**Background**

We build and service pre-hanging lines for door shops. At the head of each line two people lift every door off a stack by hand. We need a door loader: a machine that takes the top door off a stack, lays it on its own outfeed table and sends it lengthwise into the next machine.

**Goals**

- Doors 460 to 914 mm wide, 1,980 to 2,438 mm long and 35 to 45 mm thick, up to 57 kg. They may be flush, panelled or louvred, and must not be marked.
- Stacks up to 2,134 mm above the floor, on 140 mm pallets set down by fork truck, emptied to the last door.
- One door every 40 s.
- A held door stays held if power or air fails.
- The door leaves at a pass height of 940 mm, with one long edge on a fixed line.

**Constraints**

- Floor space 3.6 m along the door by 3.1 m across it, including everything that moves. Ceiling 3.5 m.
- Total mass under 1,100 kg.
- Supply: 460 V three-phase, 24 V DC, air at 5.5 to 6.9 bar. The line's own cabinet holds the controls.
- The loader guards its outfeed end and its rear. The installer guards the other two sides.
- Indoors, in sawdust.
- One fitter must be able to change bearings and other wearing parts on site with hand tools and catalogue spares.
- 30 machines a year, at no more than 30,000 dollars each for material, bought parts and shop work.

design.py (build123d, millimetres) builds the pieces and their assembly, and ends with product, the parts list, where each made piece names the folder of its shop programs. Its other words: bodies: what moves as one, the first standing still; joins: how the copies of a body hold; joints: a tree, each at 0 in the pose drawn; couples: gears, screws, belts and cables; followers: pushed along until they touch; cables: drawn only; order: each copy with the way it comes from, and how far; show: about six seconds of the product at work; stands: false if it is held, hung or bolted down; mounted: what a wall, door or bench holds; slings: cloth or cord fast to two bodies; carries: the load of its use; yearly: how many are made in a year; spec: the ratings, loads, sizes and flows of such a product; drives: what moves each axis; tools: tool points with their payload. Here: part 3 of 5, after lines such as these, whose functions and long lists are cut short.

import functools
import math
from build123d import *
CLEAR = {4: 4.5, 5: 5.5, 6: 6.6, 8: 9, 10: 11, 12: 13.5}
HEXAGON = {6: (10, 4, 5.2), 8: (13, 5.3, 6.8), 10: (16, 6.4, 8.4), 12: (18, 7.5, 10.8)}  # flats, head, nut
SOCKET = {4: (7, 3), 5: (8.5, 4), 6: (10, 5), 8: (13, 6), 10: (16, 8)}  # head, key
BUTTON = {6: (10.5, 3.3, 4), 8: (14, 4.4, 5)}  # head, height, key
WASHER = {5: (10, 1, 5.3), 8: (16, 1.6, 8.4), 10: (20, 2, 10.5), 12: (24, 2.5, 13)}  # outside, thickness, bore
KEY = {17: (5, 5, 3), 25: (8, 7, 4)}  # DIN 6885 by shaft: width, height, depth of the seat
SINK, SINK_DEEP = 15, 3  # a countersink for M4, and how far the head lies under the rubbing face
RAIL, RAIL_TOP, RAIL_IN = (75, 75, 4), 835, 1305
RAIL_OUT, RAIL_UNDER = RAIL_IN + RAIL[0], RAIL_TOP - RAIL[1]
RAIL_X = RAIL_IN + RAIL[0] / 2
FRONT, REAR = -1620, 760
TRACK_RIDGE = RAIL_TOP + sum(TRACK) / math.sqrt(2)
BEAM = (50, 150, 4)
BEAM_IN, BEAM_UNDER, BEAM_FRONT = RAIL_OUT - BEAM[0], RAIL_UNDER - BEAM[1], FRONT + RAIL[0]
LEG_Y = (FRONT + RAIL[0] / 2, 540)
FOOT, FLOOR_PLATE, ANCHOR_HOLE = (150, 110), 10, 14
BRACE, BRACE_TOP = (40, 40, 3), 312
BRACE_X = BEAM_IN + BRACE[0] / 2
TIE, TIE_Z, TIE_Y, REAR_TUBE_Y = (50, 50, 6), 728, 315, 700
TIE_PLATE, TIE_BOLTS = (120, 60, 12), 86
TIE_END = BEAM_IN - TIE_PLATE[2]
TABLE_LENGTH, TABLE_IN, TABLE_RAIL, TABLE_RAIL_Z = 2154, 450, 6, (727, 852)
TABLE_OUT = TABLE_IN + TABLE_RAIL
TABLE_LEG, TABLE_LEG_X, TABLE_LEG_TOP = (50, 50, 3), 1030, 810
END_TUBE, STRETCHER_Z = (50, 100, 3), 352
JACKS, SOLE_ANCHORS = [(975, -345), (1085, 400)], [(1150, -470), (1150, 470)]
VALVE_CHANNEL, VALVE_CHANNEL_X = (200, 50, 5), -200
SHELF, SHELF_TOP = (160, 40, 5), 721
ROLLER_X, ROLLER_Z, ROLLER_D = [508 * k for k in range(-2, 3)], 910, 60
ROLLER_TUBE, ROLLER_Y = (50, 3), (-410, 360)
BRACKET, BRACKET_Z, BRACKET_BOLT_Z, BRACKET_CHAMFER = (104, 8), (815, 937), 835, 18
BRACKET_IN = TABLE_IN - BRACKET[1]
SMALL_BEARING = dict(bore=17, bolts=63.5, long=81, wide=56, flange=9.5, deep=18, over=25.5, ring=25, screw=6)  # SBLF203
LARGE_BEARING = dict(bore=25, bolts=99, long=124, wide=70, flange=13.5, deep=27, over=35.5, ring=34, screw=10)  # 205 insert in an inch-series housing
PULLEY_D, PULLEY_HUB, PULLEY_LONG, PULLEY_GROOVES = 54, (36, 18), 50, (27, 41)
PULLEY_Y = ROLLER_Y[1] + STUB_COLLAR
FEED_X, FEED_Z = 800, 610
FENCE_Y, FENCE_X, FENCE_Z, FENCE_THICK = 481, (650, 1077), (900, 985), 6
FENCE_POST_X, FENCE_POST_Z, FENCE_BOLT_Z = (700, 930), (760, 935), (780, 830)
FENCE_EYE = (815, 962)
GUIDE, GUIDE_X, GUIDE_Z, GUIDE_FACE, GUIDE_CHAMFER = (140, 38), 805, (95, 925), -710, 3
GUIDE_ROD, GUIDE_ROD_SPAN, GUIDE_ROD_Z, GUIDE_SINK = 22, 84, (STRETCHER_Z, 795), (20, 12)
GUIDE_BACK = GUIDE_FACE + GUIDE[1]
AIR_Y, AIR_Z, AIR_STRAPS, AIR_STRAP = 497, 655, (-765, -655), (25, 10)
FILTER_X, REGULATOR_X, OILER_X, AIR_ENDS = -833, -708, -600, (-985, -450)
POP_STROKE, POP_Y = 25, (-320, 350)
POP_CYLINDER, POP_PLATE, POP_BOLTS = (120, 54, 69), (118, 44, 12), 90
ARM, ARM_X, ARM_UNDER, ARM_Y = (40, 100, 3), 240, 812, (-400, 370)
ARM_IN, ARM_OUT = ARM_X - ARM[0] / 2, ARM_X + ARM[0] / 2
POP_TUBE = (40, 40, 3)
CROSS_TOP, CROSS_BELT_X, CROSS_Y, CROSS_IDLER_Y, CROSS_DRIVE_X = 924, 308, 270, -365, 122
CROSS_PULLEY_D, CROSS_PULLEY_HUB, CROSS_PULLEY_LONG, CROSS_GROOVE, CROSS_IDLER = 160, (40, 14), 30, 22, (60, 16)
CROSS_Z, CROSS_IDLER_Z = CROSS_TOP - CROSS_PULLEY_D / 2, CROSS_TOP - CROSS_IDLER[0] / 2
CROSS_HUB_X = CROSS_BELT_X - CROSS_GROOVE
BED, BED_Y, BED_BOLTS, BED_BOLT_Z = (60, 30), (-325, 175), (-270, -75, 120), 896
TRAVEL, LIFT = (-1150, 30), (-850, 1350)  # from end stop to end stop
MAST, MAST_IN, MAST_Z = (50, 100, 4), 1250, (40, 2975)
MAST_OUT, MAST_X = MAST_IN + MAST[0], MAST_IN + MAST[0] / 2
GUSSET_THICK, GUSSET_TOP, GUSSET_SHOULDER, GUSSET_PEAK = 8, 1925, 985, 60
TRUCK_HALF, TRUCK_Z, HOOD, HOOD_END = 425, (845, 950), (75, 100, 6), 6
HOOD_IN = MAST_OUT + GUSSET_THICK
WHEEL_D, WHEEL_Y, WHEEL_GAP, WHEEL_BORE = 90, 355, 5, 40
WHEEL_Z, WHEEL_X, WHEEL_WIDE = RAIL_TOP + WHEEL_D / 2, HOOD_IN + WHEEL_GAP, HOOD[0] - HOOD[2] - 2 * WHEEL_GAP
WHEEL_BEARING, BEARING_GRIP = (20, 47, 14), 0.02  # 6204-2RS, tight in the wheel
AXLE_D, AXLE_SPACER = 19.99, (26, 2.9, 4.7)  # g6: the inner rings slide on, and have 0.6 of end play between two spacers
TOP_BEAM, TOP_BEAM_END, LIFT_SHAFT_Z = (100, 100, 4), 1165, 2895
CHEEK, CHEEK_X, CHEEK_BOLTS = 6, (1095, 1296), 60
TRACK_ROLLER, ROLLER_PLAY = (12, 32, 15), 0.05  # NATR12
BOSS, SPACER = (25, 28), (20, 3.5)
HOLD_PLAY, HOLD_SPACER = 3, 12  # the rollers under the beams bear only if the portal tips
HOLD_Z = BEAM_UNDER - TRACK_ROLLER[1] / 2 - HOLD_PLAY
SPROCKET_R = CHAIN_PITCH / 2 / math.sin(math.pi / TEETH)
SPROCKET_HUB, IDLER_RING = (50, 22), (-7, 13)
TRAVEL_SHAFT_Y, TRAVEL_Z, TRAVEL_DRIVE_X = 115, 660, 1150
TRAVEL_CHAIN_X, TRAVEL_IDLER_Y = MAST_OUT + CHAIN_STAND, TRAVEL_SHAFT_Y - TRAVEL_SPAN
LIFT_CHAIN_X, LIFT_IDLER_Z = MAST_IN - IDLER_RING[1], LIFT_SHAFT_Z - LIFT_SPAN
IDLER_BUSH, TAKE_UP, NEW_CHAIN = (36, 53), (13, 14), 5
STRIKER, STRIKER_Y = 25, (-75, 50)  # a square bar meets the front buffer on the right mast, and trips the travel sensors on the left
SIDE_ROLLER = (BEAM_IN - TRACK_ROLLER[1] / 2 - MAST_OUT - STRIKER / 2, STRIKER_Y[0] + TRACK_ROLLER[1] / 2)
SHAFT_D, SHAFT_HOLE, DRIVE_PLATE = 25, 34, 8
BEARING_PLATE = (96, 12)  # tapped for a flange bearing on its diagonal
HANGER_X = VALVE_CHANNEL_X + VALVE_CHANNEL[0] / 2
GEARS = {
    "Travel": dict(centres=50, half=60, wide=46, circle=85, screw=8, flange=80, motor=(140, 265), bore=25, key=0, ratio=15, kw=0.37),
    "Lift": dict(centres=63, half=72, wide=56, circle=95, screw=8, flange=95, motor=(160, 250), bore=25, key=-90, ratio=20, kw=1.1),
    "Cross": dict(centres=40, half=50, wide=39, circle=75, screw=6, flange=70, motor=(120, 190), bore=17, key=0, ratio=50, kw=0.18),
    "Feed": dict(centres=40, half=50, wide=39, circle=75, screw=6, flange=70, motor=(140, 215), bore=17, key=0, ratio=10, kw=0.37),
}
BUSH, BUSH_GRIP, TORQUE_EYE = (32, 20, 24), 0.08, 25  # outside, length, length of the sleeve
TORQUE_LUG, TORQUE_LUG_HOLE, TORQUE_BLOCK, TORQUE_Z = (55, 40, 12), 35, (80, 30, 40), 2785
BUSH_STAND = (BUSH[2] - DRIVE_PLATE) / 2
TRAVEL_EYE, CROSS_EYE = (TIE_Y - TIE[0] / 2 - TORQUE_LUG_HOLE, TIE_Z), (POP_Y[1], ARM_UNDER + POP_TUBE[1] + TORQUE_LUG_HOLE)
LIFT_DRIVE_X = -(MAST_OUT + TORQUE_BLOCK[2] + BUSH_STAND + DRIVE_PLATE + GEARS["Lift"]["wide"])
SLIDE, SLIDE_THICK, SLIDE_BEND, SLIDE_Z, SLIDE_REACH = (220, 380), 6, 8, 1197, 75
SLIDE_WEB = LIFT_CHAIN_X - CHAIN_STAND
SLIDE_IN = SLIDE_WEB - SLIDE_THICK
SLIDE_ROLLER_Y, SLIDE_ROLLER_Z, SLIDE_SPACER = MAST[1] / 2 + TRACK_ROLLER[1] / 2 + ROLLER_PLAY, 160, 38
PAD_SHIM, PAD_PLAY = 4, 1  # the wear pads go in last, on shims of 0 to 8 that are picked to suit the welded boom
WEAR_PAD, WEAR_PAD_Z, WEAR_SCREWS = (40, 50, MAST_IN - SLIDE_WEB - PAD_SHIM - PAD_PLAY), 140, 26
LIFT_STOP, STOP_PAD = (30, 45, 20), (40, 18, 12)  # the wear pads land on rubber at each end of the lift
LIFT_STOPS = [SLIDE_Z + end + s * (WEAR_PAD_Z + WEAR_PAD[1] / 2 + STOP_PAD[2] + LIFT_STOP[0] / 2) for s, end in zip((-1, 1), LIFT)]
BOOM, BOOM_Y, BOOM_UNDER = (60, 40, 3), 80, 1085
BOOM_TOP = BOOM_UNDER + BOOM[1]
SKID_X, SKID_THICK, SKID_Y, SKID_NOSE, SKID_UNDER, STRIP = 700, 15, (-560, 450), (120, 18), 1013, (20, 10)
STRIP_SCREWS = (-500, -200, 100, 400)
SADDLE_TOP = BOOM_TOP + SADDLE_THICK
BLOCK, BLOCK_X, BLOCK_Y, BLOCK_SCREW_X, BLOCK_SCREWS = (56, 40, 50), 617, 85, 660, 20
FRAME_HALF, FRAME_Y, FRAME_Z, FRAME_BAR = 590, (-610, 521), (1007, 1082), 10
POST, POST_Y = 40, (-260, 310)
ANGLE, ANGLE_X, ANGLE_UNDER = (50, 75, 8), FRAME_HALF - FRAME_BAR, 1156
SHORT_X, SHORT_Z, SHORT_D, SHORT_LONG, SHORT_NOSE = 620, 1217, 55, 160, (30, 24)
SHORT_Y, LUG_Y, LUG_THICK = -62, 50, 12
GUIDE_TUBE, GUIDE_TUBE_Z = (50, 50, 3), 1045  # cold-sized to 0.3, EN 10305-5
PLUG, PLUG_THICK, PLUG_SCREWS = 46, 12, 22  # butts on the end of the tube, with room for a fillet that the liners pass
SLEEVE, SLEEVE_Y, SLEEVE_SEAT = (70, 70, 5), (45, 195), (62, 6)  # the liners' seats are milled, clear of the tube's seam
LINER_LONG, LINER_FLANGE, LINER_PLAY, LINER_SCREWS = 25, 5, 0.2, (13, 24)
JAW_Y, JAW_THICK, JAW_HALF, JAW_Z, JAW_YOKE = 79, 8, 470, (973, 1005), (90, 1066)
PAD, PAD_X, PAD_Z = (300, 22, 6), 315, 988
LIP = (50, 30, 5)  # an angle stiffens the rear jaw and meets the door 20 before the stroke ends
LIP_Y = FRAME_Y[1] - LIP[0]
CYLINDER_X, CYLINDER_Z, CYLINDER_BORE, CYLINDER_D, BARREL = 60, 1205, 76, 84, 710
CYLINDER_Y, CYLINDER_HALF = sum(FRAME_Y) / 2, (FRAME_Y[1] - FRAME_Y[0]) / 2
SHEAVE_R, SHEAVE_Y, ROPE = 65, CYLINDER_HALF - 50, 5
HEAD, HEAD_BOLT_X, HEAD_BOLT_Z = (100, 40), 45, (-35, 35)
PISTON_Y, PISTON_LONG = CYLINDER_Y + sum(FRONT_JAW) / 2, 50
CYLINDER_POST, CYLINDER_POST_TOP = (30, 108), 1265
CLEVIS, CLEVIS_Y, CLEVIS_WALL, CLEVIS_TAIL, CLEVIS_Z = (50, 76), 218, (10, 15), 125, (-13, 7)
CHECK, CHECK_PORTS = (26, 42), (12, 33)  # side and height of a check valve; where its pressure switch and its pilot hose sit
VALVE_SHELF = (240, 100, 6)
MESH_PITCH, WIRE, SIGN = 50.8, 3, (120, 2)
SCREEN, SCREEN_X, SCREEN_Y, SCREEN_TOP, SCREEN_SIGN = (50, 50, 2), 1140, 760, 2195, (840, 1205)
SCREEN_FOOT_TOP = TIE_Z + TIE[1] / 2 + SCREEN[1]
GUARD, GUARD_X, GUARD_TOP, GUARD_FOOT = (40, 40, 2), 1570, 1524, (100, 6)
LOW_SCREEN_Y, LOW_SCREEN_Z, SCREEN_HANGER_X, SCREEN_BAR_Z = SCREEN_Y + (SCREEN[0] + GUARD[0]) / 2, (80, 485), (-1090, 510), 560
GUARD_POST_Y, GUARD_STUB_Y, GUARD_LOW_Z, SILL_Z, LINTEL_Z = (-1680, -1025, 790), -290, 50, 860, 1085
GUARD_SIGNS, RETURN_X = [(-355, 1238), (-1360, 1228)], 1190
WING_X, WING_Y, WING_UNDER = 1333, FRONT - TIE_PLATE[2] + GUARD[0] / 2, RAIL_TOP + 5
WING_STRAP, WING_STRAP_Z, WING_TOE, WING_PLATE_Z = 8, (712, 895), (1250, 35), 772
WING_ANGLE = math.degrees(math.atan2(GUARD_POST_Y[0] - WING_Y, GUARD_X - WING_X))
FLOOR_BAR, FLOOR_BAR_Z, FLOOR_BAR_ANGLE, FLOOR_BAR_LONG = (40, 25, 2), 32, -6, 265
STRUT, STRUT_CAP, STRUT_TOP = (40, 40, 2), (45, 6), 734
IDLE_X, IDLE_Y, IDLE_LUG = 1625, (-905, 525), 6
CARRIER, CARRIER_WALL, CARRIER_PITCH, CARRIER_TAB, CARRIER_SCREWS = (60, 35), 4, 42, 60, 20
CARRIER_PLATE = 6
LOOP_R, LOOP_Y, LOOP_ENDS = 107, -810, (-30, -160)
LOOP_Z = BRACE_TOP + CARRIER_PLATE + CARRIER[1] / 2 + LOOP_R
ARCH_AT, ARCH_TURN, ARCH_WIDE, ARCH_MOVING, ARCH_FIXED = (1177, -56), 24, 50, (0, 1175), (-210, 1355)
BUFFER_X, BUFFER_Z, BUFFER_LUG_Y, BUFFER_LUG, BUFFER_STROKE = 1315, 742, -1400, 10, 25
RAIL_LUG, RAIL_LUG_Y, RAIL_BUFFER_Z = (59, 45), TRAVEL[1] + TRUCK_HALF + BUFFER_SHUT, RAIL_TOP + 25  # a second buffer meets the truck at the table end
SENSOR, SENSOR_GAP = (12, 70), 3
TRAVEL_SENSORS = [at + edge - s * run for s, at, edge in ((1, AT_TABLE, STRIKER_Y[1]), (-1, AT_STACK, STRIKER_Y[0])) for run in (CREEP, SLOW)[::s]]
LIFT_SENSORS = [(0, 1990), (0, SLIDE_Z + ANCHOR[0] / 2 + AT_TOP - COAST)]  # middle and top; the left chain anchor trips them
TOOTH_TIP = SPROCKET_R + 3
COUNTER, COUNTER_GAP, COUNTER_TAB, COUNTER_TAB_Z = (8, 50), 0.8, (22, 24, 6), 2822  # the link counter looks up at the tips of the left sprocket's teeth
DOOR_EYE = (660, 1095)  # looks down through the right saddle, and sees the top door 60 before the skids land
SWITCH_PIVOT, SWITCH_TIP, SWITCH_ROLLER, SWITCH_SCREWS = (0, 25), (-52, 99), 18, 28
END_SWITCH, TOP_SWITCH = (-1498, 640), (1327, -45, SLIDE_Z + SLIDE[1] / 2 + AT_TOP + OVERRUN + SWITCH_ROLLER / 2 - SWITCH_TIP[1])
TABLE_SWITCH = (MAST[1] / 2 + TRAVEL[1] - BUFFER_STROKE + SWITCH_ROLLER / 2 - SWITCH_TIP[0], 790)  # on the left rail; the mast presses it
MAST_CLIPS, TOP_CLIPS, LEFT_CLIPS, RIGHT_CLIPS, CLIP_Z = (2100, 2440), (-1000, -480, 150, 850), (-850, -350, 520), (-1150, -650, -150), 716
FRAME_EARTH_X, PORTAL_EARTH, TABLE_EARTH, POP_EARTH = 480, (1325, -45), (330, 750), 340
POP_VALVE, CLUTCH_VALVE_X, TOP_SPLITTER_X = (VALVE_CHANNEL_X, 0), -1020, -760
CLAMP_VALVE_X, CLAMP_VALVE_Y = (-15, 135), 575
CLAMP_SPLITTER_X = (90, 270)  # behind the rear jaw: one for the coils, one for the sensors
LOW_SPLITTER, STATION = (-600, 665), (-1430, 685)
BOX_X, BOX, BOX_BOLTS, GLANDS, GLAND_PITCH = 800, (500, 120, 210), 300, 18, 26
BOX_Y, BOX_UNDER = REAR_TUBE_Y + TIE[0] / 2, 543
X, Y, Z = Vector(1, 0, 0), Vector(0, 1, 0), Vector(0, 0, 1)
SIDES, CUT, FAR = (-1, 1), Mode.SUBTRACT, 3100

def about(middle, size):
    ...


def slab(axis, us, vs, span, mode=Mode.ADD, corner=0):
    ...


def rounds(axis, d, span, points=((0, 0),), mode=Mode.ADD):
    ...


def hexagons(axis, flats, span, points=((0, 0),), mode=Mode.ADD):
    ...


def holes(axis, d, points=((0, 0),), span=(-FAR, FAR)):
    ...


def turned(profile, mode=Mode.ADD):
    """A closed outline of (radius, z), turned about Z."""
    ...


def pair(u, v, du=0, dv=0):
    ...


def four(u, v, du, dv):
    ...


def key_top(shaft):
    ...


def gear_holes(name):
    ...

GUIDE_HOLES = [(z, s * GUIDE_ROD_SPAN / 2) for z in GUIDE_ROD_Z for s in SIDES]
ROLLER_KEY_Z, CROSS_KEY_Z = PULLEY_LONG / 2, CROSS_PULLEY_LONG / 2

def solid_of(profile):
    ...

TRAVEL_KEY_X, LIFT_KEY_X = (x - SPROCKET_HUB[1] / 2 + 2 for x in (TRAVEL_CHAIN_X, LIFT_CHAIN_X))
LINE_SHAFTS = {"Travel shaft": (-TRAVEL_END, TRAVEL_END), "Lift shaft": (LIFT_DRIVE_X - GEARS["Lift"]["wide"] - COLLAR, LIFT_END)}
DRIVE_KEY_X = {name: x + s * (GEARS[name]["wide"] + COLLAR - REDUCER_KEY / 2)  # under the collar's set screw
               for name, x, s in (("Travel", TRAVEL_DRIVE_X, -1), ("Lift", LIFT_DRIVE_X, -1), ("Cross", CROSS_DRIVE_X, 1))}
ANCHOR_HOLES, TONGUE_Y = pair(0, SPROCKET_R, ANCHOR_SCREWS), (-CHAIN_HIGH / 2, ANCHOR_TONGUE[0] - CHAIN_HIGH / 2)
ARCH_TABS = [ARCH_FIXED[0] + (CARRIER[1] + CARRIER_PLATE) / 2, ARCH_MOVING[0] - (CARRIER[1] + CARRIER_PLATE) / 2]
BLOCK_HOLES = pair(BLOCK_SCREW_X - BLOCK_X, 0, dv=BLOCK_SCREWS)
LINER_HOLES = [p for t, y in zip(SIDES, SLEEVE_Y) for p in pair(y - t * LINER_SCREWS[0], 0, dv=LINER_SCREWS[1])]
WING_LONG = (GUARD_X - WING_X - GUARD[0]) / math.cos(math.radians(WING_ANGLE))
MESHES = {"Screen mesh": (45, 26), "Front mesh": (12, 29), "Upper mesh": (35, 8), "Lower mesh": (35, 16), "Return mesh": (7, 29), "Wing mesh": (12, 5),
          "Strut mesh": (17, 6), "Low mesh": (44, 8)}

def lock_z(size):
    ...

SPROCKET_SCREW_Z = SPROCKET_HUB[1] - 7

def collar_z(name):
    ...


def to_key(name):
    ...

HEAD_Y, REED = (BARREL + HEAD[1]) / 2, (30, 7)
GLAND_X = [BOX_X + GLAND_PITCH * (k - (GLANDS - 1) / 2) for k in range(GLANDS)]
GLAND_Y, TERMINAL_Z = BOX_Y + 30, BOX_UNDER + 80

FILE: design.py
def make_box_lid():
    with BuildPart() as part:
        slab("Y", about(0, BOX[0]), (0, BOX[2]), (BOX[1], BOX[1] + 2), corner=4)
        holes("Y", CLEAR[4], four(0, BOX[2] / 2, BOX[0] - 14, BOX[2] - 14))
    return part.part


def make_terminal_strip():
    low = TERMINAL_Z - BOX_UNDER
    with BuildPart() as part:
        slab("Y", about(0, GLANDS * GLAND_PITCH + 10), (low + 8, low + 43), (2, 10))
        for x in GLAND_X:
            slab("Y", about(x - BOX_X, GLAND_PITCH - 3), (low, low + 50), (10, 50))
    return part.part


AIR_OUTLETS = [AIR_ENDS[1] - 12 - 20 * k for k in range(3)]
DUMP_PLUG = (AIR_ENDS[1] - 33, 11, 62)


def make_air_set():
    """Shut-off, filter, regulator with gauge, lubricator and dump valve with three outlets on one pipe along X; the inlet is 1/2 NPT."""
    with BuildPart() as part:
        rounds("X", 21, AIR_ENDS)
        hexagons("X", 30, (AIR_ENDS[0], AIR_ENDS[0] + 70))
        slab("Z", (AIR_ENDS[0] + 28, AIR_ENDS[0] + 110), about(0, 14), (22, 26))  # shut-off lever
        rounds("Z", 12, (0, 22), [(AIR_ENDS[0] + 35, 0)])
        for x, low in ((FILTER_X, -135), (OILER_X, -135)):
            slab("Z", about(x, 70), about(0, 62), (-24, 24), corner=14)
            rounds("Z", 56, (low, -24), [(x, 0)])
        rounds("Z", 14, (-175, -135), [(FILTER_X, 0)])  # drain
        rounds("Z", 20, (24, 50), [(OILER_X, 0)])  # sight dome
        slab("Z", about(REGULATOR_X, 66), about(0, 62), (-26, 26), corner=14)
        rounds("Z", 50, (-60, 40), [(REGULATOR_X, 0)])
        rounds("Z", 44, (-115, -60), [(REGULATOR_X, 0)])  # knob
        rounds("Y", 48, (31, 56), [(REGULATOR_X, 0)])  # gauge
        slab("Z", (AIR_ENDS[1] - 66, AIR_ENDS[1]), about(0, 36), about(0, 40), corner=3)
        slab("Z", about(DUMP_PLUG[0], 56), about(0, 30), (20, 52), corner=3)  # two coils
        slab("Z", about(DUMP_PLUG[0], 22), about(0, 22), (52, 72), corner=3)  # plug
        rounds("Z", 22, (-58, -20), [(DUMP_PLUG[0], 0)])  # muffler
        rounds("Y", 14, (0, 36), [(x, 0) for x in AIR_OUTLETS])
        for x in AIR_STRAPS:
            slab("Z", about(x, 16), (TABLE_OUT + AIR_STRAP[1] - AIR_Y, 16), about(0, 36))
            holes("Y", 5, [(x, 0)], (-FAR, -18))
    return part.part


# ---- Standard fasteners

def shank(d, long, top=0):
    solid_of([(d / 2 - 0.6, -long), (d / 2, 0.6 - long), (d / 2, top)])


def chamfered_hexagon(flats, high):
    hexagons("Z", flats, (0, high))
    turned([(0, 0), (flats / 2, 0), (flats * 0.6, flats * 0.08), (flats * 0.6, high - flats * 0.08), (flats / 2, high), (0, high)], Mode.INTERSECT)


@functools.cache
def fastener(name):
    """An ISO part by its name, such as ISO4017 M12x80."""
    kind, size = name.split()
    d, long = (*map(float, size[1:].split("x")), 0)[:2]
    with BuildPart() as part:
        if kind == "ISO4017":
            chamfered_hexagon(*HEXAGON[d][:2])
            shank(d, long)
        elif kind in ("ISO4032", "ISO4035"):
            chamfered_hexagon(HEXAGON[d][0], HEXAGON[d][2] if kind == "ISO4032" else d / 2)
            holes("Z", d)
        elif kind == "ISO7040":
            flats, _, high = HEXAGON[d]
            chamfered_hexagon(flats, high)
            solid_of([(0.47 * flats, high), (0.47 * flats, high + 0.15 * d), (0.4 * flats, high + 0.3 * d)])
            holes("Z", d)
        elif kind == "ISO4762":
            head, key_size = SOCKET[d]
            solid_of([(head / 2, 0), (head / 2, 0.9 * d), (head * 0.45, d)])
            hexagons("Z", key_size, (0.45 * d, d), mode=CUT)
            shank(d, long)
        elif kind == "ISO7380":
            head, high, key_size = BUTTON[d]
            solid_of([(head / 2, 0), (head / 2, 0.15 * high), (0.4 * head, 0.65 * high), (0.22 * head, high)])
            hexagons("Z", key_size, (0.4 * high, high), mode=CUT)
            shank(d, long)
        elif kind == "ISO10642":
            solid_of([(d / 2, -0.62 * d), (1.12 * d, 0)])
            shank(d, long, -0.62 * d)
            hexagons("Z", 0.6 * d, (-0.4 * d, 0), mode=CUT)
        elif kind == "ISO4026":
            shank(d, long)
            hexagons("Z", d / 2, (-d / 2, 0), mode=CUT)
        elif kind == "ISO7089":
            outside, thick, bore = WASHER[d]
            rounds("Z", outside, (0, thick))
            holes("Z", bore)
    return part.part


# ================================================================ Where each copy stands; the left ones come first

def on(point, up, along=None):
    """The piece's origin at point, its Z toward up and its X toward along."""
    return Location(Plane(tuple(point), x_dir=along, z_dir=up))


def turn(side):
    return Rot(0, 0, 90 - 90 * side)


def flip(side):
    return Rot(0, 90 - 90 * side, 0)


def each(name, points, z, up=1):
    """Fasteners at points of every copy of a piece, at that height along its Z; up is -1 for heads that face the other way."""
    return [place * on((u, v, z), Z * up, X) for place in PLACES[name] for u, v in points]


DRIVES = {
    "Travel": on((TRAVEL_DRIVE_X, TRAVEL_SHAFT_Y, TRAVEL_Z), X, Y),
    "Lift": on((LIFT_DRIVE_X, 0, LIFT_SHAFT_Z), X, -Y),
    "Cross": on((CROSS_DRIVE_X, CROSS_Y, CROSS_Z), -X, -Y),
    "Feed": on((FEED_X, TABLE_IN + GEARS["Feed"]["wide"], FEED_Z), -Y, -X),
}
GUARD_IN, GUARD_HIGH_Z, SCREEN_FRONT = GUARD_X - GUARD[0] / 2, GUARD_TOP - GUARD[1] / 2, SCREEN_Y - SCREEN[0] / 2
CHAIN_RUN_Z, ROPE_Z, SHELF_Z = TRAVEL_Z + SPROCKET_R, CYLINDER_Z - 2 * SHEAVE_R, CYLINDER_POST_TOP + VALVE_SHELF[2]
TOP_BEAM_TOP, HALF_CARRIER = LIFT_SHAFT_Z + TOP_BEAM[1] / 2, CARRIER[1] / 2
SLIDE_ROLLERS = [(s, a * SLIDE_ROLLER_Y, SLIDE_Z + b * SLIDE_ROLLER_Z) for s in SIDES for a in SIDES for b in SIDES]
ARCH_PLACE = Pos(*ARCH_AT, 0) * Rot(0, 0, ARCH_TURN)
WHEELS = [on((s * WHEEL_X, t * WHEEL_Y, WHEEL_Z), X * s, Y) for s in SIDES for t in SIDES]
BUSHES = [on((TRAVEL_DRIVE_X + GEARS["Travel"]["wide"] - BUSH_STAND, *TRAVEL_EYE), X, -Y), on((-MAST_OUT - TORQUE_BLOCK[2], 0, TORQUE_Z), -X, Y),
          on((CROSS_DRIVE_X - GEARS["Cross"]["wide"] + BUSH_STAND, *CROSS_EYE), -X, Z)]
HOLLOW_DRIVES = ("Travel", "Lift", "Cross")
GUIDE_ROD_X = [s * GUIDE_X + t * GUIDE_ROD_SPAN / 2 for s in SIDES for t in SIDES]


def wing_plane(angle):
    """The plane of a wing's mesh, with its origin where it touches the corner post and its Y toward the frame behind it."""
    corner = GUARD[0] / 2 - 2 * GUARD[2]
    return Pos(GUARD_X - corner, GUARD_POST_Y[0] - corner) * Rot(0, 0, angle) * Pos(0, -2 * GUARD[2])


def in_wing(angle, long, z):
    """On the middle line of a wing's frame, so far from the corner post."""
    middle = wing_plane(angle) * Pos(0, GUARD[0] / 2, z)
    return middle * Pos((GUARD_IN - middle.position.X) / math.cos(math.radians(angle)) - long, 0)


STRUT_FOOT = in_wing(FLOOR_BAR_ANGLE, FLOOR_BAR_LONG + STRUT[0] / 2, 0)

PLACES = {
    # Side frames
    "Rail": [Pos(s * RAIL_X, 0, RAIL_TOP - RAIL[1] / 2) for s in SIDES],
    "Track": [Pos(-RAIL_X, 0, TRACK_RIDGE) * Rot(0, 135, 0)],
    "Left beam": [Pos(BEAM[0] / 2 - RAIL_OUT, 0, 0)],
    "Right beam": [Pos(RAIL_OUT - BEAM[0] / 2, 0, 0)],
    "Idler bush": [on((s * (TRAVEL_CHAIN_X + IDLER_RING[1]), TRAVEL_IDLER_Y - NEW_CHAIN, TRAVEL_Z), X * s, Y) for s in SIDES]
    + [on((s * MAST_IN, 0, LIFT_IDLER_Z - NEW_CHAIN), X * s, Z) for s in SIDES],
    "Front leg": [Pos(s * RAIL_X, LEG_Y[0], 0) for s in SIDES],
    "Rear leg": [Pos(s * RAIL_X, LEG_Y[1], 0) for s in SIDES],
    "Foot plate": [Pos(s * RAIL_X, y, 0) * turn(s) for s in SIDES for y in LEG_Y],
    "Side brace": [Pos(s * BRACE_X, 0, BRACE_TOP - BRACE[1] / 2) for s in SIDES],
    "Buffer lug": [Pos(0, BUFFER_LUG_Y - BUFFER_LUG, 0)],
    "Rail lug": [Pos(RAIL_X, RAIL_LUG_Y, 0)],
    "Bearing plate": [on((s * x, y, z), X * s, Y) for x, y, z in ((RAIL_OUT, TRAVEL_SHAFT_Y, TRAVEL_Z), (MAST_OUT, 0, LIFT_SHAFT_Z), (TOP_BEAM_END, 0, LIFT_SHAFT_Z))
                      for s in SIDES],
    "Carrier seat": [Pos(BRACE_X, LOOP_ENDS[0] - CARRIER_TAB / 2, BRACE_TOP)],
    "Rear tube": [Pos(0, REAR_TUBE_Y, TIE_Z)],
    "Tie tube": [Pos(0, TIE_Y, TIE_Z) * turn(s) for s in SIDES],
    "Tie plate": [on((s * TIE_END, y, TIE_Z), X * s, Y) for y in (TIE_Y, REAR_TUBE_Y) for s in SIDES]
        + [on((WING_X, FRONT - TIE_PLATE[2], WING_PLATE_Z), Y, Z)],
    # Table
    "Front rail": [Pos(0, -TABLE_OUT, 0)],
    "Back rail": [Pos(0, TABLE_IN, 0)],
    "Table leg": [Pos(s * TABLE_LEG_X, t * (TABLE_IN - TABLE_LEG[1] / 2), 0) for s in SIDES for t in SIDES],
    "End tube": [Pos(s * TABLE_LEG_X, 0, TABLE_LEG_TOP - END_TUBE[1] / 2) for s in SIDES],
    "Stretcher": [Pos(0, t * (TABLE_IN - BRACE[0] / 2), STRETCHER_Z) for t in SIDES],
    "Sole plate": [Pos(0, 0, FLOOR_PLATE * (s < 0)) * flip(s) for s in SIDES],
    "Valve channel": [Pos(VALVE_CHANNEL_X, 0, TABLE_RAIL_Z[0])],
    "Cylinder shelf": [Pos(0, 0, SHELF_TOP - SHELF[2])],
    "Shaft hanger": [Pos(HANGER_X, TRAVEL_SHAFT_Y, TRAVEL_Z)],
    "Travel torque arm": [Pos(TRAVEL_DRIVE_X + GEARS["Travel"]["wide"], TRAVEL_SHAFT_Y, TRAVEL_Z)],
    "Torque lug": BUSHES[::2],
    "Feed drive plate": [Pos(FEED_X, TABLE_IN - DRIVE_PLATE, FEED_Z)],
    "Air strap": [Pos(x, TABLE_OUT, AIR_Z) for x in AIR_STRAPS],
    "Upper guide rod": [on((x, -TABLE_OUT, GUIDE_ROD_Z[1]), -Y) for x in GUIDE_ROD_X],
    "Lower guide rod": [on((x, -TABLE_IN, GUIDE_ROD_Z[0]), -Y) for x in GUIDE_ROD_X],
    "Stack guide": [on((s * GUIDE_X, GUIDE_BACK, 0), -Y, Z) for s in SIDES],
    "Roller bracket": [Pos(x, t * (TABLE_IN - BRACKET[1] / 2), 0) for x in ROLLER_X for t in SIDES],
    "Roller tube": [on((x, 0, ROLLER_Z), Y, X) for x in ROLLER_X],
    "Front stub": [on((x, ROLLER_Y[0], ROLLER_Z), -Y, X) for x in ROLLER_X],
    "Rear stub": [on((x, ROLLER_Y[1], ROLLER_Z), Y, X) for x in ROLLER_X],
    "Roller pulley": [on((x, PULLEY_Y, ROLLER_Z), Y, X) for x in ROLLER_X] + [on((FEED_X, PULLEY_Y, FEED_Z), Y, -X)],
    "Door fence": [Pos(0, FENCE_Y + FENCE_THICK / 2, 0) * turn(s) for s in SIDES],
    "Fence post": [Pos(s * x, 0, 0) for s in SIDES for x in FENCE_POST_X],
    # Pop-up and shafts
    "Left pop arm": [Pos(-ARM_X, 0, 0)],
    "Right pop arm": [Pos(ARM_X, 0, 0)],
    "Pop tube": [Pos(0, y, ARM_UNDER + POP_TUBE[1] / 2) for y in POP_Y],
    "Cross torque arm": [Pos(CROSS_DRIVE_X - GEARS["Cross"]["wide"] - DRIVE_PLATE, CROSS_Y, CROSS_Z)],
    "Belt bed": [Pos(s * ARM_OUT, sum(BED_Y) / 2, 0) * turn(s) for s in SIDES],
    "Cross pulley": [on((s * CROSS_HUB_X, CROSS_Y, CROSS_Z), X * s, -Y) for s in SIDES],
    "Cross shaft": [on((0, CROSS_Y, CROSS_Z), X, -Y)],
    "Travel shaft": [on((0, TRAVEL_SHAFT_Y, TRAVEL_Z), X, Y)],
    "Lift shaft": [on((0, 0, LIFT_SHAFT_Z), X, Z)],
    # Portal
    "Left mast": [Pos(-MAST_X, 0, 0)],
    "Right mast": [Pos(MAST_X, 0, 0)],
    "Gusset": [Pos(s * MAST_OUT, 0, 0) * turn(s) for s in SIDES],
    "Truck hood": [Pos(s * (HOOD_IN + HOOD[0]), 0, TRUCK_Z[1]) * turn(s) for s in SIDES],
    **{name: [Pos(s * HOOD_IN, t * (TRUCK_HALF - HOOD_END / 2), 0) * turn(s) for t in SIDES] for name, s in (("Notched truck end", -1), ("Truck end", 1))},
    "Vee wheel": WHEELS[:2],
    "Wheel": WHEELS[2:],
    "Axle": WHEELS,
    "Axle spacer": [place * Pos(0, 0, z) for place in WHEELS for z in (-AXLE_SPACER[2], WHEEL_WIDE)],
    "Boss": [on((s * MAST_OUT, 0, HOLD_Z), X * s, Y) for s in SIDES]  # for the hold-down rollers
    + [on((s * ARM_OUT, CROSS_IDLER_Y, CROSS_IDLER_Z), X * s, Y) for s in SIDES],  # for the belt idlers
    "Lift stop": [on((s * MAST_IN, 0, z), X * -s, Z * -t) for t, z in zip(SIDES, LIFT_STOPS) for s in SIDES],
    "Striker": [Pos(s * (MAST_OUT + STRIKER / 2), 0, BUFFER_Z) for s in SIDES],
    "Mast sleeve": [on((x, 0, z), Y, X) for s in SIDES for x, z in pair(s * MAST_X, LIFT_SHAFT_Z, dv=CHEEK_BOLTS)],
    "Long spacer": [on((s * SLIDE_WEB, y, z), X * s, Y) for s, y, z in SLIDE_ROLLERS],
    "Short spacer": [on((s * (x + BOSS[1]), y, z), X * s, Y) for x, y, z in ((MAST_OUT, 0, HOLD_Z), (ARM_OUT, CROSS_IDLER_Y, CROSS_IDLER_Z)) for s in SIDES],
    "Top beam": [Pos(0, 0, LIFT_SHAFT_Z)],
    "Cheek plate": [Pos(0, t * (TOP_BEAM[0] + CHEEK) / 2, LIFT_SHAFT_Z) * turn(s) for s in SIDES for t in SIDES],
    "Torque arm": [Pos(LIFT_DRIVE_X + GEARS["Lift"]["wide"], 0, LIFT_SHAFT_Z)],
    "Torque block": BUSHES[1:2],
    "Counter tab": [Pos(-LIFT_CHAIN_X, 0, COUNTER_TAB_Z)],
    "Chain anchor": [on((s * MAST_OUT, 0, CHAIN_RUN_Z), X * s, Y * -s) for s in SIDES] + [on((s * SLIDE_WEB, -SPROCKET_R, SLIDE_Z), X * s, Z * -s) for s in SIDES],
    "Loop bracket": [Pos(0, 0, LOOP_Z + LOOP_R + HALF_CARRIER)],
    "Arch bracket": [ARCH_PLACE * Pos(0, ARCH_TABS[0], ARCH_FIXED[1] + CARRIER_TAB / 2)],

    "Switch dog": [Pos(0, END_SWITCH[0] - SWITCH_TIP[0] + SWITCH_ROLLER / 2 - BUFFER_STROKE - TRAVEL[0], 0)],
    "Switch plate": [Pos(*TOP_SWITCH)],
    # Boom
    "Slide": [Pos(s * SLIDE_IN, 0, SLIDE_Z) * flip(s) for s in SIDES],
    **{name: [on((s * x, 0, SLIDE_Z + t * WEAR_PAD_Z), X * s, Z) for s in SIDES for t in SIDES]
       for name, x in (("Pad shim", SLIDE_WEB), ("Wear pad", SLIDE_WEB + PAD_SHIM))},
    "Boom tube": [Pos(0, t * BOOM_Y, BOOM_UNDER + BOOM[1] / 2) for t in SIDES],
    "Carrier tab": [ARCH_PLACE * Pos(0, ARCH_TABS[1], ARCH_MOVING[1] + CARRIER_TAB / 2)],
    "Skid": [Pos(s * SKID_X, 0, 0) for s in SIDES],
    "Skid strip": [Pos(s * SKID_X, 0, SKID_UNDER) for s in SIDES],
    "Saddle": [Pos(0, 0, BOOM_TOP) * turn(s) for s in SIDES],
    "Slide block": [Pos(s * BLOCK_X, t * BLOCK_Y, SADDLE_TOP) * turn(s) for s in SIDES for t in SIDES],
    "Cylinder bracket": [Pos(0, SHORT_Y + LUG_THICK / 2, 0) * turn(s) for s in SIDES],
    # Clamp
    "Front bar": [Pos(0, FRAME_Y[0] - FRAME_BAR, 0)],
    "Rear jaw": [Pos(0, FRAME_Y[1], 0)],
    "Rear lip": [on((0, LIP_Y, JAW_Z[0] + LIP[1]), -Z, Y)],
    "Side bar": [Pos(s * (FRAME_HALF - FRAME_BAR / 2), 0, 0) for s in SIDES],
    "Frame post": [Pos(s * (FRAME_HALF + POST / 2), y, 0) for s in SIDES for y in POST_Y],
    "Guide angle": [Pos(s * ANGLE_X, sum(POST_Y) / 2, ANGLE_UNDER) * turn(s) for s in SIDES],
    "Rod lug": [Pos(0, LUG_Y + LUG_THICK / 2, 0) * turn(s) for s in SIDES],
    "Cylinder post": [Pos(CYLINDER_X, y, 0) * turn(-t) for t, y in zip(SIDES, FRAME_Y)],
    "Valve shelf": [Pos(0, 0, CYLINDER_POST_TOP)],
    "Guide tube": [Pos(0, 0, GUIDE_TUBE_Z)],
    "Tube plug": [on((0, y, GUIDE_TUBE_Z), Y * -t, Z) for t, y in zip(SIDES, FRAME_Y)],
    "Jaw sleeve": [Pos(0, 0, GUIDE_TUBE_Z)],
    "Jaw liner": [on((0, y, GUIDE_TUBE_Z), Y * -t, X) for t, y in zip(SIDES, SLEEVE_Y)],
    "Jaw plate": [Pos(0, JAW_Y, 0)],
    "Jaw gusset": [Pos(0, JAW_Y - JAW_THICK, JAW_Z[1])],
    "Jaw stop": [Pos(0, SLEEVE_Y[1] + LINER_FLANGE, GUIDE_TUBE_Z + GUIDE_TUBE[1] / 2)],
    "Rope clevis": [Pos(0, 0, ROPE_Z)],
    "Jaw pad": [on((s * PAD_X, y, PAD_Z), Y * -t, X) for t, y in zip(SIDES, (JAW_Y, LIP_Y)) for s in SIDES],
    # Guards
    "Screen foot": [Pos(s * SCREEN_X, 0, SCREEN_FOOT_TOP - SCREEN[1] / 2) for s in SIDES],
    "Screen post": [Pos(s * SCREEN_X, SCREEN_Y, 0) for s in SIDES],
    "Screen rail": [Pos(0, SCREEN_Y, z) for z in (SCREEN_FOOT_TOP + SCREEN[1] / 2, SCREEN_TOP - SCREEN[1] / 2)],
    "Screen hanger": [Pos(x, LOW_SCREEN_Y, 0) for x in SCREEN_HANGER_X],
    "Screen bar": [Pos(0, LOW_SCREEN_Y, SCREEN_BAR_Z)],
    "Low screen rail": [Pos(0, LOW_SCREEN_Y, z) for z in LOW_SCREEN_Z],
    "Low screen stile": [Pos(s * (SCREEN_X - GUARD[0] / 2), LOW_SCREEN_Y, 0) for s in SIDES],
    "Sign plate": [on((s * SCREEN_SIGN[0], SCREEN_FRONT, SCREEN_SIGN[1]), Y, X) for s in SIDES] + [on((GUARD_IN, y, z), X, Y) for y, z in GUARD_SIGNS],
    "Guard post": [Pos(GUARD_X, y, 0) for y in GUARD_POST_Y] + [Pos(RETURN_X, GUARD_POST_Y[2], 0)],
    "Guard stub": [Pos(GUARD_X, GUARD_STUB_Y, 0)],
    "Short guard rail": [Pos(GUARD_X, 0, z) for z in (GUARD_LOW_Z, GUARD_HIGH_Z)],
    "Long guard rail": [Pos(GUARD_X, 0, z) for z in (GUARD_LOW_Z, SILL_Z, LINTEL_Z, GUARD_HIGH_Z)],
    "Return rail": [Pos(0, GUARD_POST_Y[2], z) for z in (GUARD_LOW_Z, GUARD_HIGH_Z)],
    "Guard foot": [Pos(GUARD_X, y, 0) for y in GUARD_POST_Y] + [Pos(RETURN_X, GUARD_POST_Y[2], 0) * Rot(0, 0, 90)],
    "Floor bar": [in_wing(FLOOR_BAR_ANGLE, FLOOR_BAR_LONG, FLOOR_BAR_Z)],
    "Guard strut": [STRUT_FOOT],
    "Strut cap": [STRUT_FOOT * Pos(0, 0, z) for z in (0, STRUT_TOP)],
    "Wing post": [Pos(WING_X, WING_Y, 0)],
    "Wing strap": [Pos(0, FRONT - TIE_PLATE[2], 0)],
    "Wing rail": [in_wing(WING_ANGLE, WING_LONG, GUARD_HIGH_Z)],
    "Idle roller lug": [Pos(IDLE_X, y + t * IDLE_LUG / 2, ROLLER_Z) for t, y in zip(SIDES, IDLE_Y)],
    # Bought
    "Screen mesh": [on((-MESHES["Screen mesh"][0] * MESH_PITCH / 2, SCREEN_FRONT, SCREEN_FOOT_TOP + 35), -Y, X)],
    "Low mesh": [on((-MESHES["Low mesh"][0] * MESH_PITCH / 2, LOW_SCREEN_Y - GUARD[0] / 2, LOW_SCREEN_Z[0]), -Y, X)],
    "Front mesh": [on((GUARD_IN - 2 * WIRE, GUARD_POST_Y[0] + 32, GUARD_LOW_Z - 10), X, Y)],
    "Upper mesh": [on((GUARD_IN - 2 * WIRE, GUARD_POST_Y[1] + 10, LINTEL_Z + 10), X, Y)],
    "Lower mesh": [on((GUARD_IN - 2 * WIRE, GUARD_POST_Y[1] + 10, GUARD_LOW_Z), X, Y)],
    "Return mesh": [on((RETURN_X - 8, GUARD_POST_Y[2] - GUARD[0] / 2, GUARD_LOW_Z - 10), -Y, X)],
    "Wing mesh": [wing_plane(WING_ANGLE) * on((WIRE, 0, WING_STRAP_Z[1] + 9), -Y, Z)],
    "Strut mesh": [wing_plane(FLOOR_BAR_ANGLE) * on((WIRE, 0, FLOOR_BAR_Z), -Y, Z)],
    "Small bearing": [on((x, t * BRACKET_IN, ROLLER_Z), Y * -t, X) for x in ROLLER_X for t in SIDES]
        + [on((s * ARM_OUT, CROSS_Y, CROSS_Z), X * s, Y) for s in SIDES],
    "Sprocket": [on((s * TRAVEL_CHAIN_X, TRAVEL_SHAFT_Y, TRAVEL_Z), X * -s, Y) for s in SIDES]
        + [on((s * LIFT_CHAIN_X, 0, LIFT_SHAFT_Z), X * -s, Z) for s in SIDES],
    "Idler sprocket": [on((s * TRAVEL_CHAIN_X, TRAVEL_IDLER_Y, TRAVEL_Z), X * s, -Y) for s in SIDES]
        + [on((s * LIFT_CHAIN_X, 0, LIFT_IDLER_Z), X * s, -Z) for s in SIDES],
    "Travel chain": [on((s * TRAVEL_CHAIN_X, TRAVEL_SHAFT_Y, TRAVEL_Z), X, Y) for s in SIDES],
    "Lift chain": [on((s * LIFT_CHAIN_X, 0, LIFT_SHAFT_Z), X, Z) for s in SIDES],
    "Roller belt": [on((x, PULLEY_Y + PULLEY_GROOVES[k % 2], ROLLER_Z), Y, X) for k, x in enumerate(ROLLER_X[:-1])],
    "Feed belt": [on((FEED_X, PULLEY_Y + PULLEY_GROOVES[0], FEED_Z), Y, (ROLLER_X[-1] - FEED_X, 0, ROLLER_Z - FEED_Z))],
    "Cross belt": [on((s * CROSS_BELT_X, CROSS_Y, CROSS_Z), X, (0, CROSS_IDLER_Y - CROSS_Y, CROSS_IDLER_Z - CROSS_Z)) for s in SIDES],
    "Belt idler": [on((s * CROSS_BELT_X, CROSS_IDLER_Y, CROSS_IDLER_Z), X * s, Y) for s in SIDES],
    "Idle roller": [on((IDLE_X, 0, ROLLER_Z), Y, X)],
    **{f"{name} {part}": [place] for name, place in DRIVES.items() for part in ("reducer", "output", "motor", "rotor")},
    "Lift brake": [DRIVES["Lift"]],
    "Lift clutch": [DRIVES["Lift"]],
    "Cable cylinder": [Pos(CYLINDER_X, CYLINDER_Y, CYLINDER_Z)],
    "Check valve": [on((CYLINDER_X + HEAD[0] / 2, CYLINDER_Y + t * HEAD_Y, CYLINDER_Z), X, Z) for t in SIDES],
    "Rope stud": [on((CYLINDER_X, CLEVIS_Y + t * CLEVIS[1] / 2, ROPE_Z), Y * t, X) for t in SIDES],
    **dict.fromkeys(["Bush shell", "Bush rubber", "Bush sleeve"], BUSHES),
    "Piston": [on((CYLINDER_X, PISTON_Y, CYLINDER_Z), Y, X)],
    "Sheave": [on((CYLINDER_X, CYLINDER_Y + t * SHEAVE_Y, CYLINDER_Z - SHEAVE_R), X, Y) for t in SIDES],
    "Short cylinder": [on((s * SHORT_X, SHORT_Y, SHORT_Z), Y, Z) for s in SIDES],
    "Pop cylinder": [Pos(0, y, SHELF_TOP) * turn(t) for t, y in zip(SIDES, POP_Y)],
    "Travel carrier": [on((BRACE_X, 0, 0), X, Y)],
    "Lift carrier": [ARCH_PLACE * on((0, 0, 0), X, Y)],
    "Buffer": [on((BUFFER_X, BUFFER_LUG_Y, BUFFER_Z), Y, Z), on((RAIL_X, RAIL_LUG_Y, RAIL_BUFFER_Z), -Y, Z)],
    "Lever switch": [on((BEAM_IN, *END_SWITCH), -X, -Y), on(TOP_SWITCH, -Y, X), on((-RAIL_IN, *TABLE_SWITCH), X, Y)],
    "Sensor": [on((-MAST_OUT - STRIKER - SENSOR_GAP, y, BUFFER_Z), -X, Y) for y in TRAVEL_SENSORS] + [on((-MAST_IN - 0.5, y, z), -X, Y) for y, z in LIFT_SENSORS],
    "Link counter": [on((-LIFT_CHAIN_X, 0, LIFT_SHAFT_Z - TOOTH_TIP - COUNTER_GAP), -Z, X)],
    "Door eye": [Pos(DOOR_EYE[0], 0, DOOR_EYE[1])],
    "Fence eye": [on((FENCE_EYE[0], FENCE_Y + 0.5, FENCE_EYE[1]), Y, X)],
    "Valve": [on((*POP_VALVE, TABLE_RAIL_Z[0]), Z, -Y), on((CLUTCH_VALVE_X, 0, TOP_BEAM_TOP), Z, -X)],
    "Jaw valve": [on((x, CLAMP_VALVE_Y, SHELF_Z), Z, -X) for x in CLAMP_VALVE_X],
    "Splitter": [on((-RAIL_OUT, *LOW_SPLITTER), -X, Y), on((TOP_SPLITTER_X, 0, TOP_BEAM_TOP), Z, X)]
    + [on((x, FRAME_Y[1] + FRAME_BAR, GUIDE_TUBE_Z), Y, X) for x in CLAMP_SPLITTER_X],
    "Stop station": [on((-RAIL_OUT, *STATION), -X, -Y)],
    "Cable clip": [on((MAST_OUT, 0, z), X, Y) for z in MAST_CLIPS] + [on((x, TOP_BEAM[0] / 2, LIFT_SHAFT_Z), Y, Z) for x in TOP_CLIPS]
    + [on((s * RAIL_OUT, y, CLIP_Z), X * s, Z) for s, ys in zip(SIDES, (LEFT_CLIPS, RIGHT_CLIPS)) for y in ys],
    "Earth lug": [on((FRAME_EARTH_X, REAR_TUBE_Y, TIE_Z - TIE[1] / 2), -Z, X), on((*PORTAL_EARTH, LOOP_Z + LOOP_R + HALF_CARRIER), -Z, -Y),
                  on((TABLE_EARTH[0], TABLE_IN, TABLE_EARTH[1]), -Y, -X), on((ARM_X, POP_EARTH, ARM_UNDER), -Z, Y)],
    "Terminal box": [Pos(BOX_X, BOX_Y, BOX_UNDER)],
    "Air set": [Pos(0, AIR_Y, AIR_Z)],
}
MIDDLE = [(0, 0)]


def key_in(name, z):
    d = SHAFT_D if name in LINE_SHAFTS else SMALL_BEARING["bore"]
    return PLACES[name][0] * on((d / 2 - KEY[d][2], 0, z), X, Z)


def lock_screws(name, size):
    return [place * on((0, size["bore"] / 2 + 6, lock_z(size)), Y, Z) for place in PLACES[name]]


def set_screws(name, radius, z, way=-X):
    return [place * on(way * (radius + 10) + Z * z, way, Z) for place in PLACES[name]]


def bearing_bolts(name, size, z, up):
    return [place * on((u, 0, z), Z * up, Y) for place in PLACES[name] for u, _ in pair(0, 0, size["bolts"])]


PLACES["Track roller"] = each("Long spacer", MIDDLE, SLIDE_SPACER) + each("Short spacer", MIDDLE, HOLD_SPACER)[:2]
PLACES["Track roller"] += each("Striker", [SIDE_ROLLER], -STRIKER / 2, -1)[1:]
PLACES["Wheel bearing outer"] = [place * Pos(0, 0, z) for place in WHEELS for z in (0, WHEEL_WIDE - WHEEL_BEARING[2])]
PLACES["Large bearing"] = ([place * Pos(0, 0, BEARING_PLATE[1]) * Rot(0, 0, 45) for place in PLACES["Bearing plate"]]
                           + [on((HANGER_X + DRIVE_PLATE, TRAVEL_SHAFT_Y, TRAVEL_Z), X, Y)])
PLACES["Large bearing ring"] = [on(place.position, place.z_axis.direction, place.z_axis.direction.cross(Z)) for place in PLACES["Large bearing"]]  # lock screws down
PLACES |= {new: PLACES[old] for new, old in {
    "Buffer rod": "Buffer", "Roller sleeve": "Roller tube", "Small bearing ring": "Small bearing", "Wheel bearing inner": "Wheel bearing outer",
    "Track roller ring": "Track roller", "Belt idler ring": "Belt idler", "Idler ring": "Idler sprocket", "Idle axle": "Idle roller",
    "Short rod": "Short cylinder", "Pop plate": "Pop cylinder", "Switch lever": "Lever switch", "Box lid": "Terminal box",
    "Terminal strip": "Terminal box"}.items()}
SMALL_SEAT = SMALL_BEARING["bore"] / 2 - KEY[SMALL_BEARING["bore"]][2]
PLACES |= {
    "Stop pad": [place * on((LIFT_STOP[0] / 2, 0, LIFT_STOP[2] / 2), X, Y) for place in PLACES["Lift stop"]],
    "Nose nut": each("Short cylinder", MIDDLE, LUG_THICK),
    "Stop button": each("Stop station", [(-58, 0)], 55),
    "Pressure switch": [place * on((0, -CHECK[0] / 2, CHECK_PORTS[0]), -Y, X) for place in PLACES["Check valve"]],
    "Pulley key": [place * on((SMALL_SEAT, 0, ROLLER_KEY_Z), X, Z) for place in PLACES["Roller pulley"]]
    + [key_in("Cross shaft", s * (CROSS_HUB_X + CROSS_KEY_Z)) for s in SIDES],
    "Cross key": [key_in("Cross shaft", DRIVE_KEY_X["Cross"])],
    "Sprocket key": [key_in(name, s * x) for name, x in (("Travel shaft", TRAVEL_KEY_X), ("Lift shaft", LIFT_KEY_X)) for s in SIDES],
    "Reducer key": [key_in(f"{name} shaft", DRIVE_KEY_X[name]) for name in ("Travel", "Lift")],
}

CARRIER_HOLES = (each("Carrier seat", pair(0, 0, CARRIER_SCREWS), CARRIER_PLATE + CARRIER_WALL)
                 + each("Loop bracket", pair(BRACE_X, LOOP_ENDS[1] - CARRIER_TAB / 2, CARRIER_SCREWS), -CARRIER_WALL, -1)
                 + [PLACES[name][0] * on((u, t * (CARRIER_PLATE / 2 + CARRIER_WALL), 0), Y * t, X) for t, name in zip(SIDES, ("Arch bracket", "Carrier tab"))
                    for u, _ in pair(0, 0, CARRIER_SCREWS)])
BUSH_END = IDLER_RING[1] + IDLER_BUSH[1]

# Fasteners: the ISO part, and its places. Screws in tapped holes go in with medium threadlocker.
FASTENERS = {
    "Jack screw": ("ISO4017 M10x70", [Pos(s * x, y, 70) for s in SIDES for x, y in JACKS]),
    "Jack nut": ("ISO4032 M10", [Pos(s * x, y, FLOOR_PLATE) for s in SIDES for x, y in JACKS]),
    "Tie screw": ("ISO4762 M10x16", each("Tie plate", pair(0, 0, TIE_BOLTS), TIE_PLATE[2] + BEAM[2])[:8]),
    "Bracket screw": ("ISO7380 M8x16", [on((u, t * TABLE_OUT, z), Y * t, X) for x in ROLLER_X for t in SIDES
                                        for u, z in pair(x, BRACKET_BOLT_Z, SMALL_BEARING["bolts"])]),
    "Roller bearing screw": ("ISO7380 M6x25", bearing_bolts("Small bearing", SMALL_BEARING, -BRACKET[1], -1)[:20]),
    "Cross bearing screw": ("ISO4762 M6x20", bearing_bolts("Small bearing", SMALL_BEARING, -ARM[2], -1)[20:]),
    "Small bearing nut": ("ISO7040 M6", bearing_bolts("Small bearing", SMALL_BEARING, SMALL_BEARING["flange"], 1)),
    "Shaft bearing screw": ("ISO4017 M10x25", bearing_bolts("Large bearing", LARGE_BEARING, LARGE_BEARING["flange"], 1)[:12]),
    "Hanger screw": ("ISO4762 M10x35", bearing_bolts("Large bearing", LARGE_BEARING, -DRIVE_PLATE, -1)[12:]),
    "Large bearing nut": ("ISO7040 M10", bearing_bolts("Large bearing", LARGE_BEARING, LARGE_BEARING["flange"], 1)[12:]),
    "Set screw": ("ISO4026 M6x10", set_screws("Roller pulley", SMALL_BEARING["bore"] / 2, PULLEY_HUB[1] / 2)
                  + set_screws("Cross pulley", SMALL_BEARING["bore"] / 2, CROSS_PULLEY_HUB[1] / 2)
                  + set_screws("Sprocket", SHAFT_D / 2, SPROCKET_SCREW_Z)
                  + set_screws("Sprocket", key_top(SHAFT_D), SPROCKET_SCREW_Z, X)
                  + [p for n in HOLLOW_DRIVES for p in set_screws(f"{n} output", key_top(GEARS[n]["bore"]), collar_z(n), to_key(n))]),
    "Lock screw": ("ISO4026 M5x6", lock_screws("Small bearing ring", SMALL_BEARING) + lock_screws("Large bearing ring", LARGE_BEARING)),
    "Large reducer screw": ("ISO4762 M8x20", [p for n in ("Travel", "Lift") for p in each(f"{n} reducer", gear_holes(n), GEARS[n]["wide"] + DRIVE_PLATE)]),
    "Small reducer screw": ("ISO4762 M6x20", [p for n in ("Cross", "Feed") for p in each(f"{n} reducer", gear_holes(n), GEARS[n]["wide"] + DRIVE_PLATE)]),
    "Torque bolt": ("ISO4017 M12x40", each("Bush sleeve", MIDDLE, BUSH[2])),
    "Stop screw": ("ISO4762 M10x20", each("Lift stop", MIDDLE, -MAST[2], -1)),
    "Fence bolt": ("ISO4017 M8x25", [on((s * x, TABLE_IN, z), -Y, X) for s in SIDES for x in FENCE_POST_X for z in FENCE_BOLT_Z]),
    "Guide washer": ("ISO7089 M8", each("Stack guide", GUIDE_HOLES, GUIDE[1] - GUIDE_SINK[1])),
    "Guide screw": ("ISO4762 M8x45", each("Stack guide", GUIDE_HOLES, GUIDE[1] - GUIDE_SINK[1] + WASHER[8][1])),
    "Pop cylinder screw": ("ISO4762 M8x16", each("Pop cylinder", pair(0, 0, POP_BOLTS), -SHELF[2], -1)),
    "Pop plate screw": ("ISO4762 M8x12", each("Pop tube", pair(0, 0, POP_BOLTS), POP_TUBE[2] - POP_TUBE[1] / 2)),
    "Bed screw": ("ISO4762 M6x20", [on((s * (ARM_OUT - ARM[2]), y, BED_BOLT_Z), X * -s, Y) for s in SIDES for y in BED_BOLTS]),
    "Belt idler bolt": ("ISO4017 M12x50", each("Belt idler", MIDDLE, CROSS_IDLER[1] / 2)),
    "Idler bolt": ("ISO4017 M12x90", each("Idler sprocket", MIDDLE, IDLER_RING[0], -1)),
    "Idler washer": ("ISO7089 M12", each("Idler sprocket", MIDDLE, BUSH_END)),
    "Idler nut": ("ISO7040 M12", each("Idler sprocket", MIDDLE, BUSH_END + WASHER[12][1])),
    "Axle bolt": ("ISO4017 M12x25", [place * on((0, 0, z - WHEEL_GAP), Z * up, X) for place in WHEELS
                                     for z, up in ((-GUSSET_THICK, -1), (HOOD[0], 1))]),
    "Hold-down bolt": ("ISO4017 M12x50", each("Track roller", MIDDLE, TRACK_ROLLER[2])[8:10]),
    "Side roller bolt": ("ISO4017 M12x40", each("Track roller", MIDDLE, TRACK_ROLLER[2])[10:]),
    "Slide roller bolt": ("ISO4017 M12x75", each("Long spacer", MIDDLE, -SLIDE_THICK, -1)),
    "Slide roller nut": ("ISO7040 M12", each("Track roller", MIDDLE, TRACK_ROLLER[2])[:8]),
    "Cheek bolt": ("ISO4017 M12x130", [on((x, -MAST[1] / 2 - CHEEK, z), -Y, X) for s in SIDES for x, z in pair(s * MAST_X, LIFT_SHAFT_Z, dv=CHEEK_BOLTS)]),
    "Cheek nut": ("ISO7040 M12", [on((x, MAST[1] / 2 + CHEEK, z), Y, X) for s in SIDES for x, z in pair(s * MAST_X, LIFT_SHAFT_Z, dv=CHEEK_BOLTS)]),
    "Travel anchor screw": ("ISO4762 M8x20", each("Chain anchor", ANCHOR_HOLES, -MAST[2], -1)[:4]),
    "Anchor washer": ("ISO7089 M8", each("Chain anchor", ANCHOR_HOLES, -SLIDE_THICK, -1)[4:]),
    "Lift anchor screw": ("ISO4762 M8x25", each("Chain anchor", ANCHOR_HOLES, -SLIDE_THICK - WASHER[8][1], -1)[4:]),
    "Wear pad screw": ("ISO4762 M6x25", each("Pad shim", pair(0, 0, WEAR_SCREWS), -SLIDE_THICK, -1)),
    "Strip screw": ("ISO10642 M4x16", each("Skid strip", [(0, y) for y in STRIP_SCREWS], SINK_DEEP - STRIP[1], -1)),
    "Block washer": ("ISO7089 M8", each("Slide block", BLOCK_HOLES, BLOCK[2])),
    "Block screw": ("ISO4762 M8x60", each("Slide block", BLOCK_HOLES, BLOCK[2] + WASHER[8][1])),
    "Angle bolt": ("ISO4017 M10x25", each("Frame post", MIDDLE, ANGLE_UNDER + ANGLE[2])),
    "Rod nut": ("ISO7040 M12", each("Short cylinder", MIDDLE, LUG_Y + LUG_THICK - SHORT_Y)),
    "Rope nut": ("ISO4032 M8", each("Rope stud", MIDDLE, 0) + each("Rope stud", MIDDLE, -CLEVIS_WALL[1], -1)),
    "Plug screw": ("ISO4762 M8x20", each("Tube plug", pair(0, 0, PLUG_SCREWS), -FRAME_BAR, -1)),
    "Liner screw": ("ISO4762 M5x8", [on((-SLEEVE[0] / 2, y, GUIDE_TUBE_Z + z), -X, Y) for y, z in LINER_HOLES]),
    "Head bolt": ("ISO4017 M10x25", [place * on((HEAD_BOLT_X, -FRAME_BAR, CYLINDER_Z + z), -Y, X) for place in PLACES["Cylinder post"] for z in HEAD_BOLT_Z]),
    "Carrier washer": ("ISO7089 M5", CARRIER_HOLES),
    "Carrier screw": ("ISO4762 M5x10", [place * Pos(0, 0, WASHER[5][1]) for place in CARRIER_HOLES]),
    "Buffer nut": ("ISO7040 M10", each("Buffer", MIDDLE, -BUFFER_LUG, -1)),
    "Switch screw": ("ISO4762 M4x35", each("Lever switch", pair(0, 0, SWITCH_SCREWS), 30)),
    "Sensor nut": ("ISO4035 M12x1", [on((-RAIL_OUT, y, BUFFER_Z), -X, Y) for y in TRAVEL_SENSORS] + [on((-MAST_OUT, y, z), -X, Y) for y, z in LIFT_SENSORS]
                   + each("Fence eye", MIDDLE, FENCE_THICK - 0.5) + each("Door eye", MIDDLE, SADDLE_TOP - DOOR_EYE[1])),
    "Counter nut": ("ISO4035 M8x1", each("Counter tab", MIDDLE, 0, -1)),
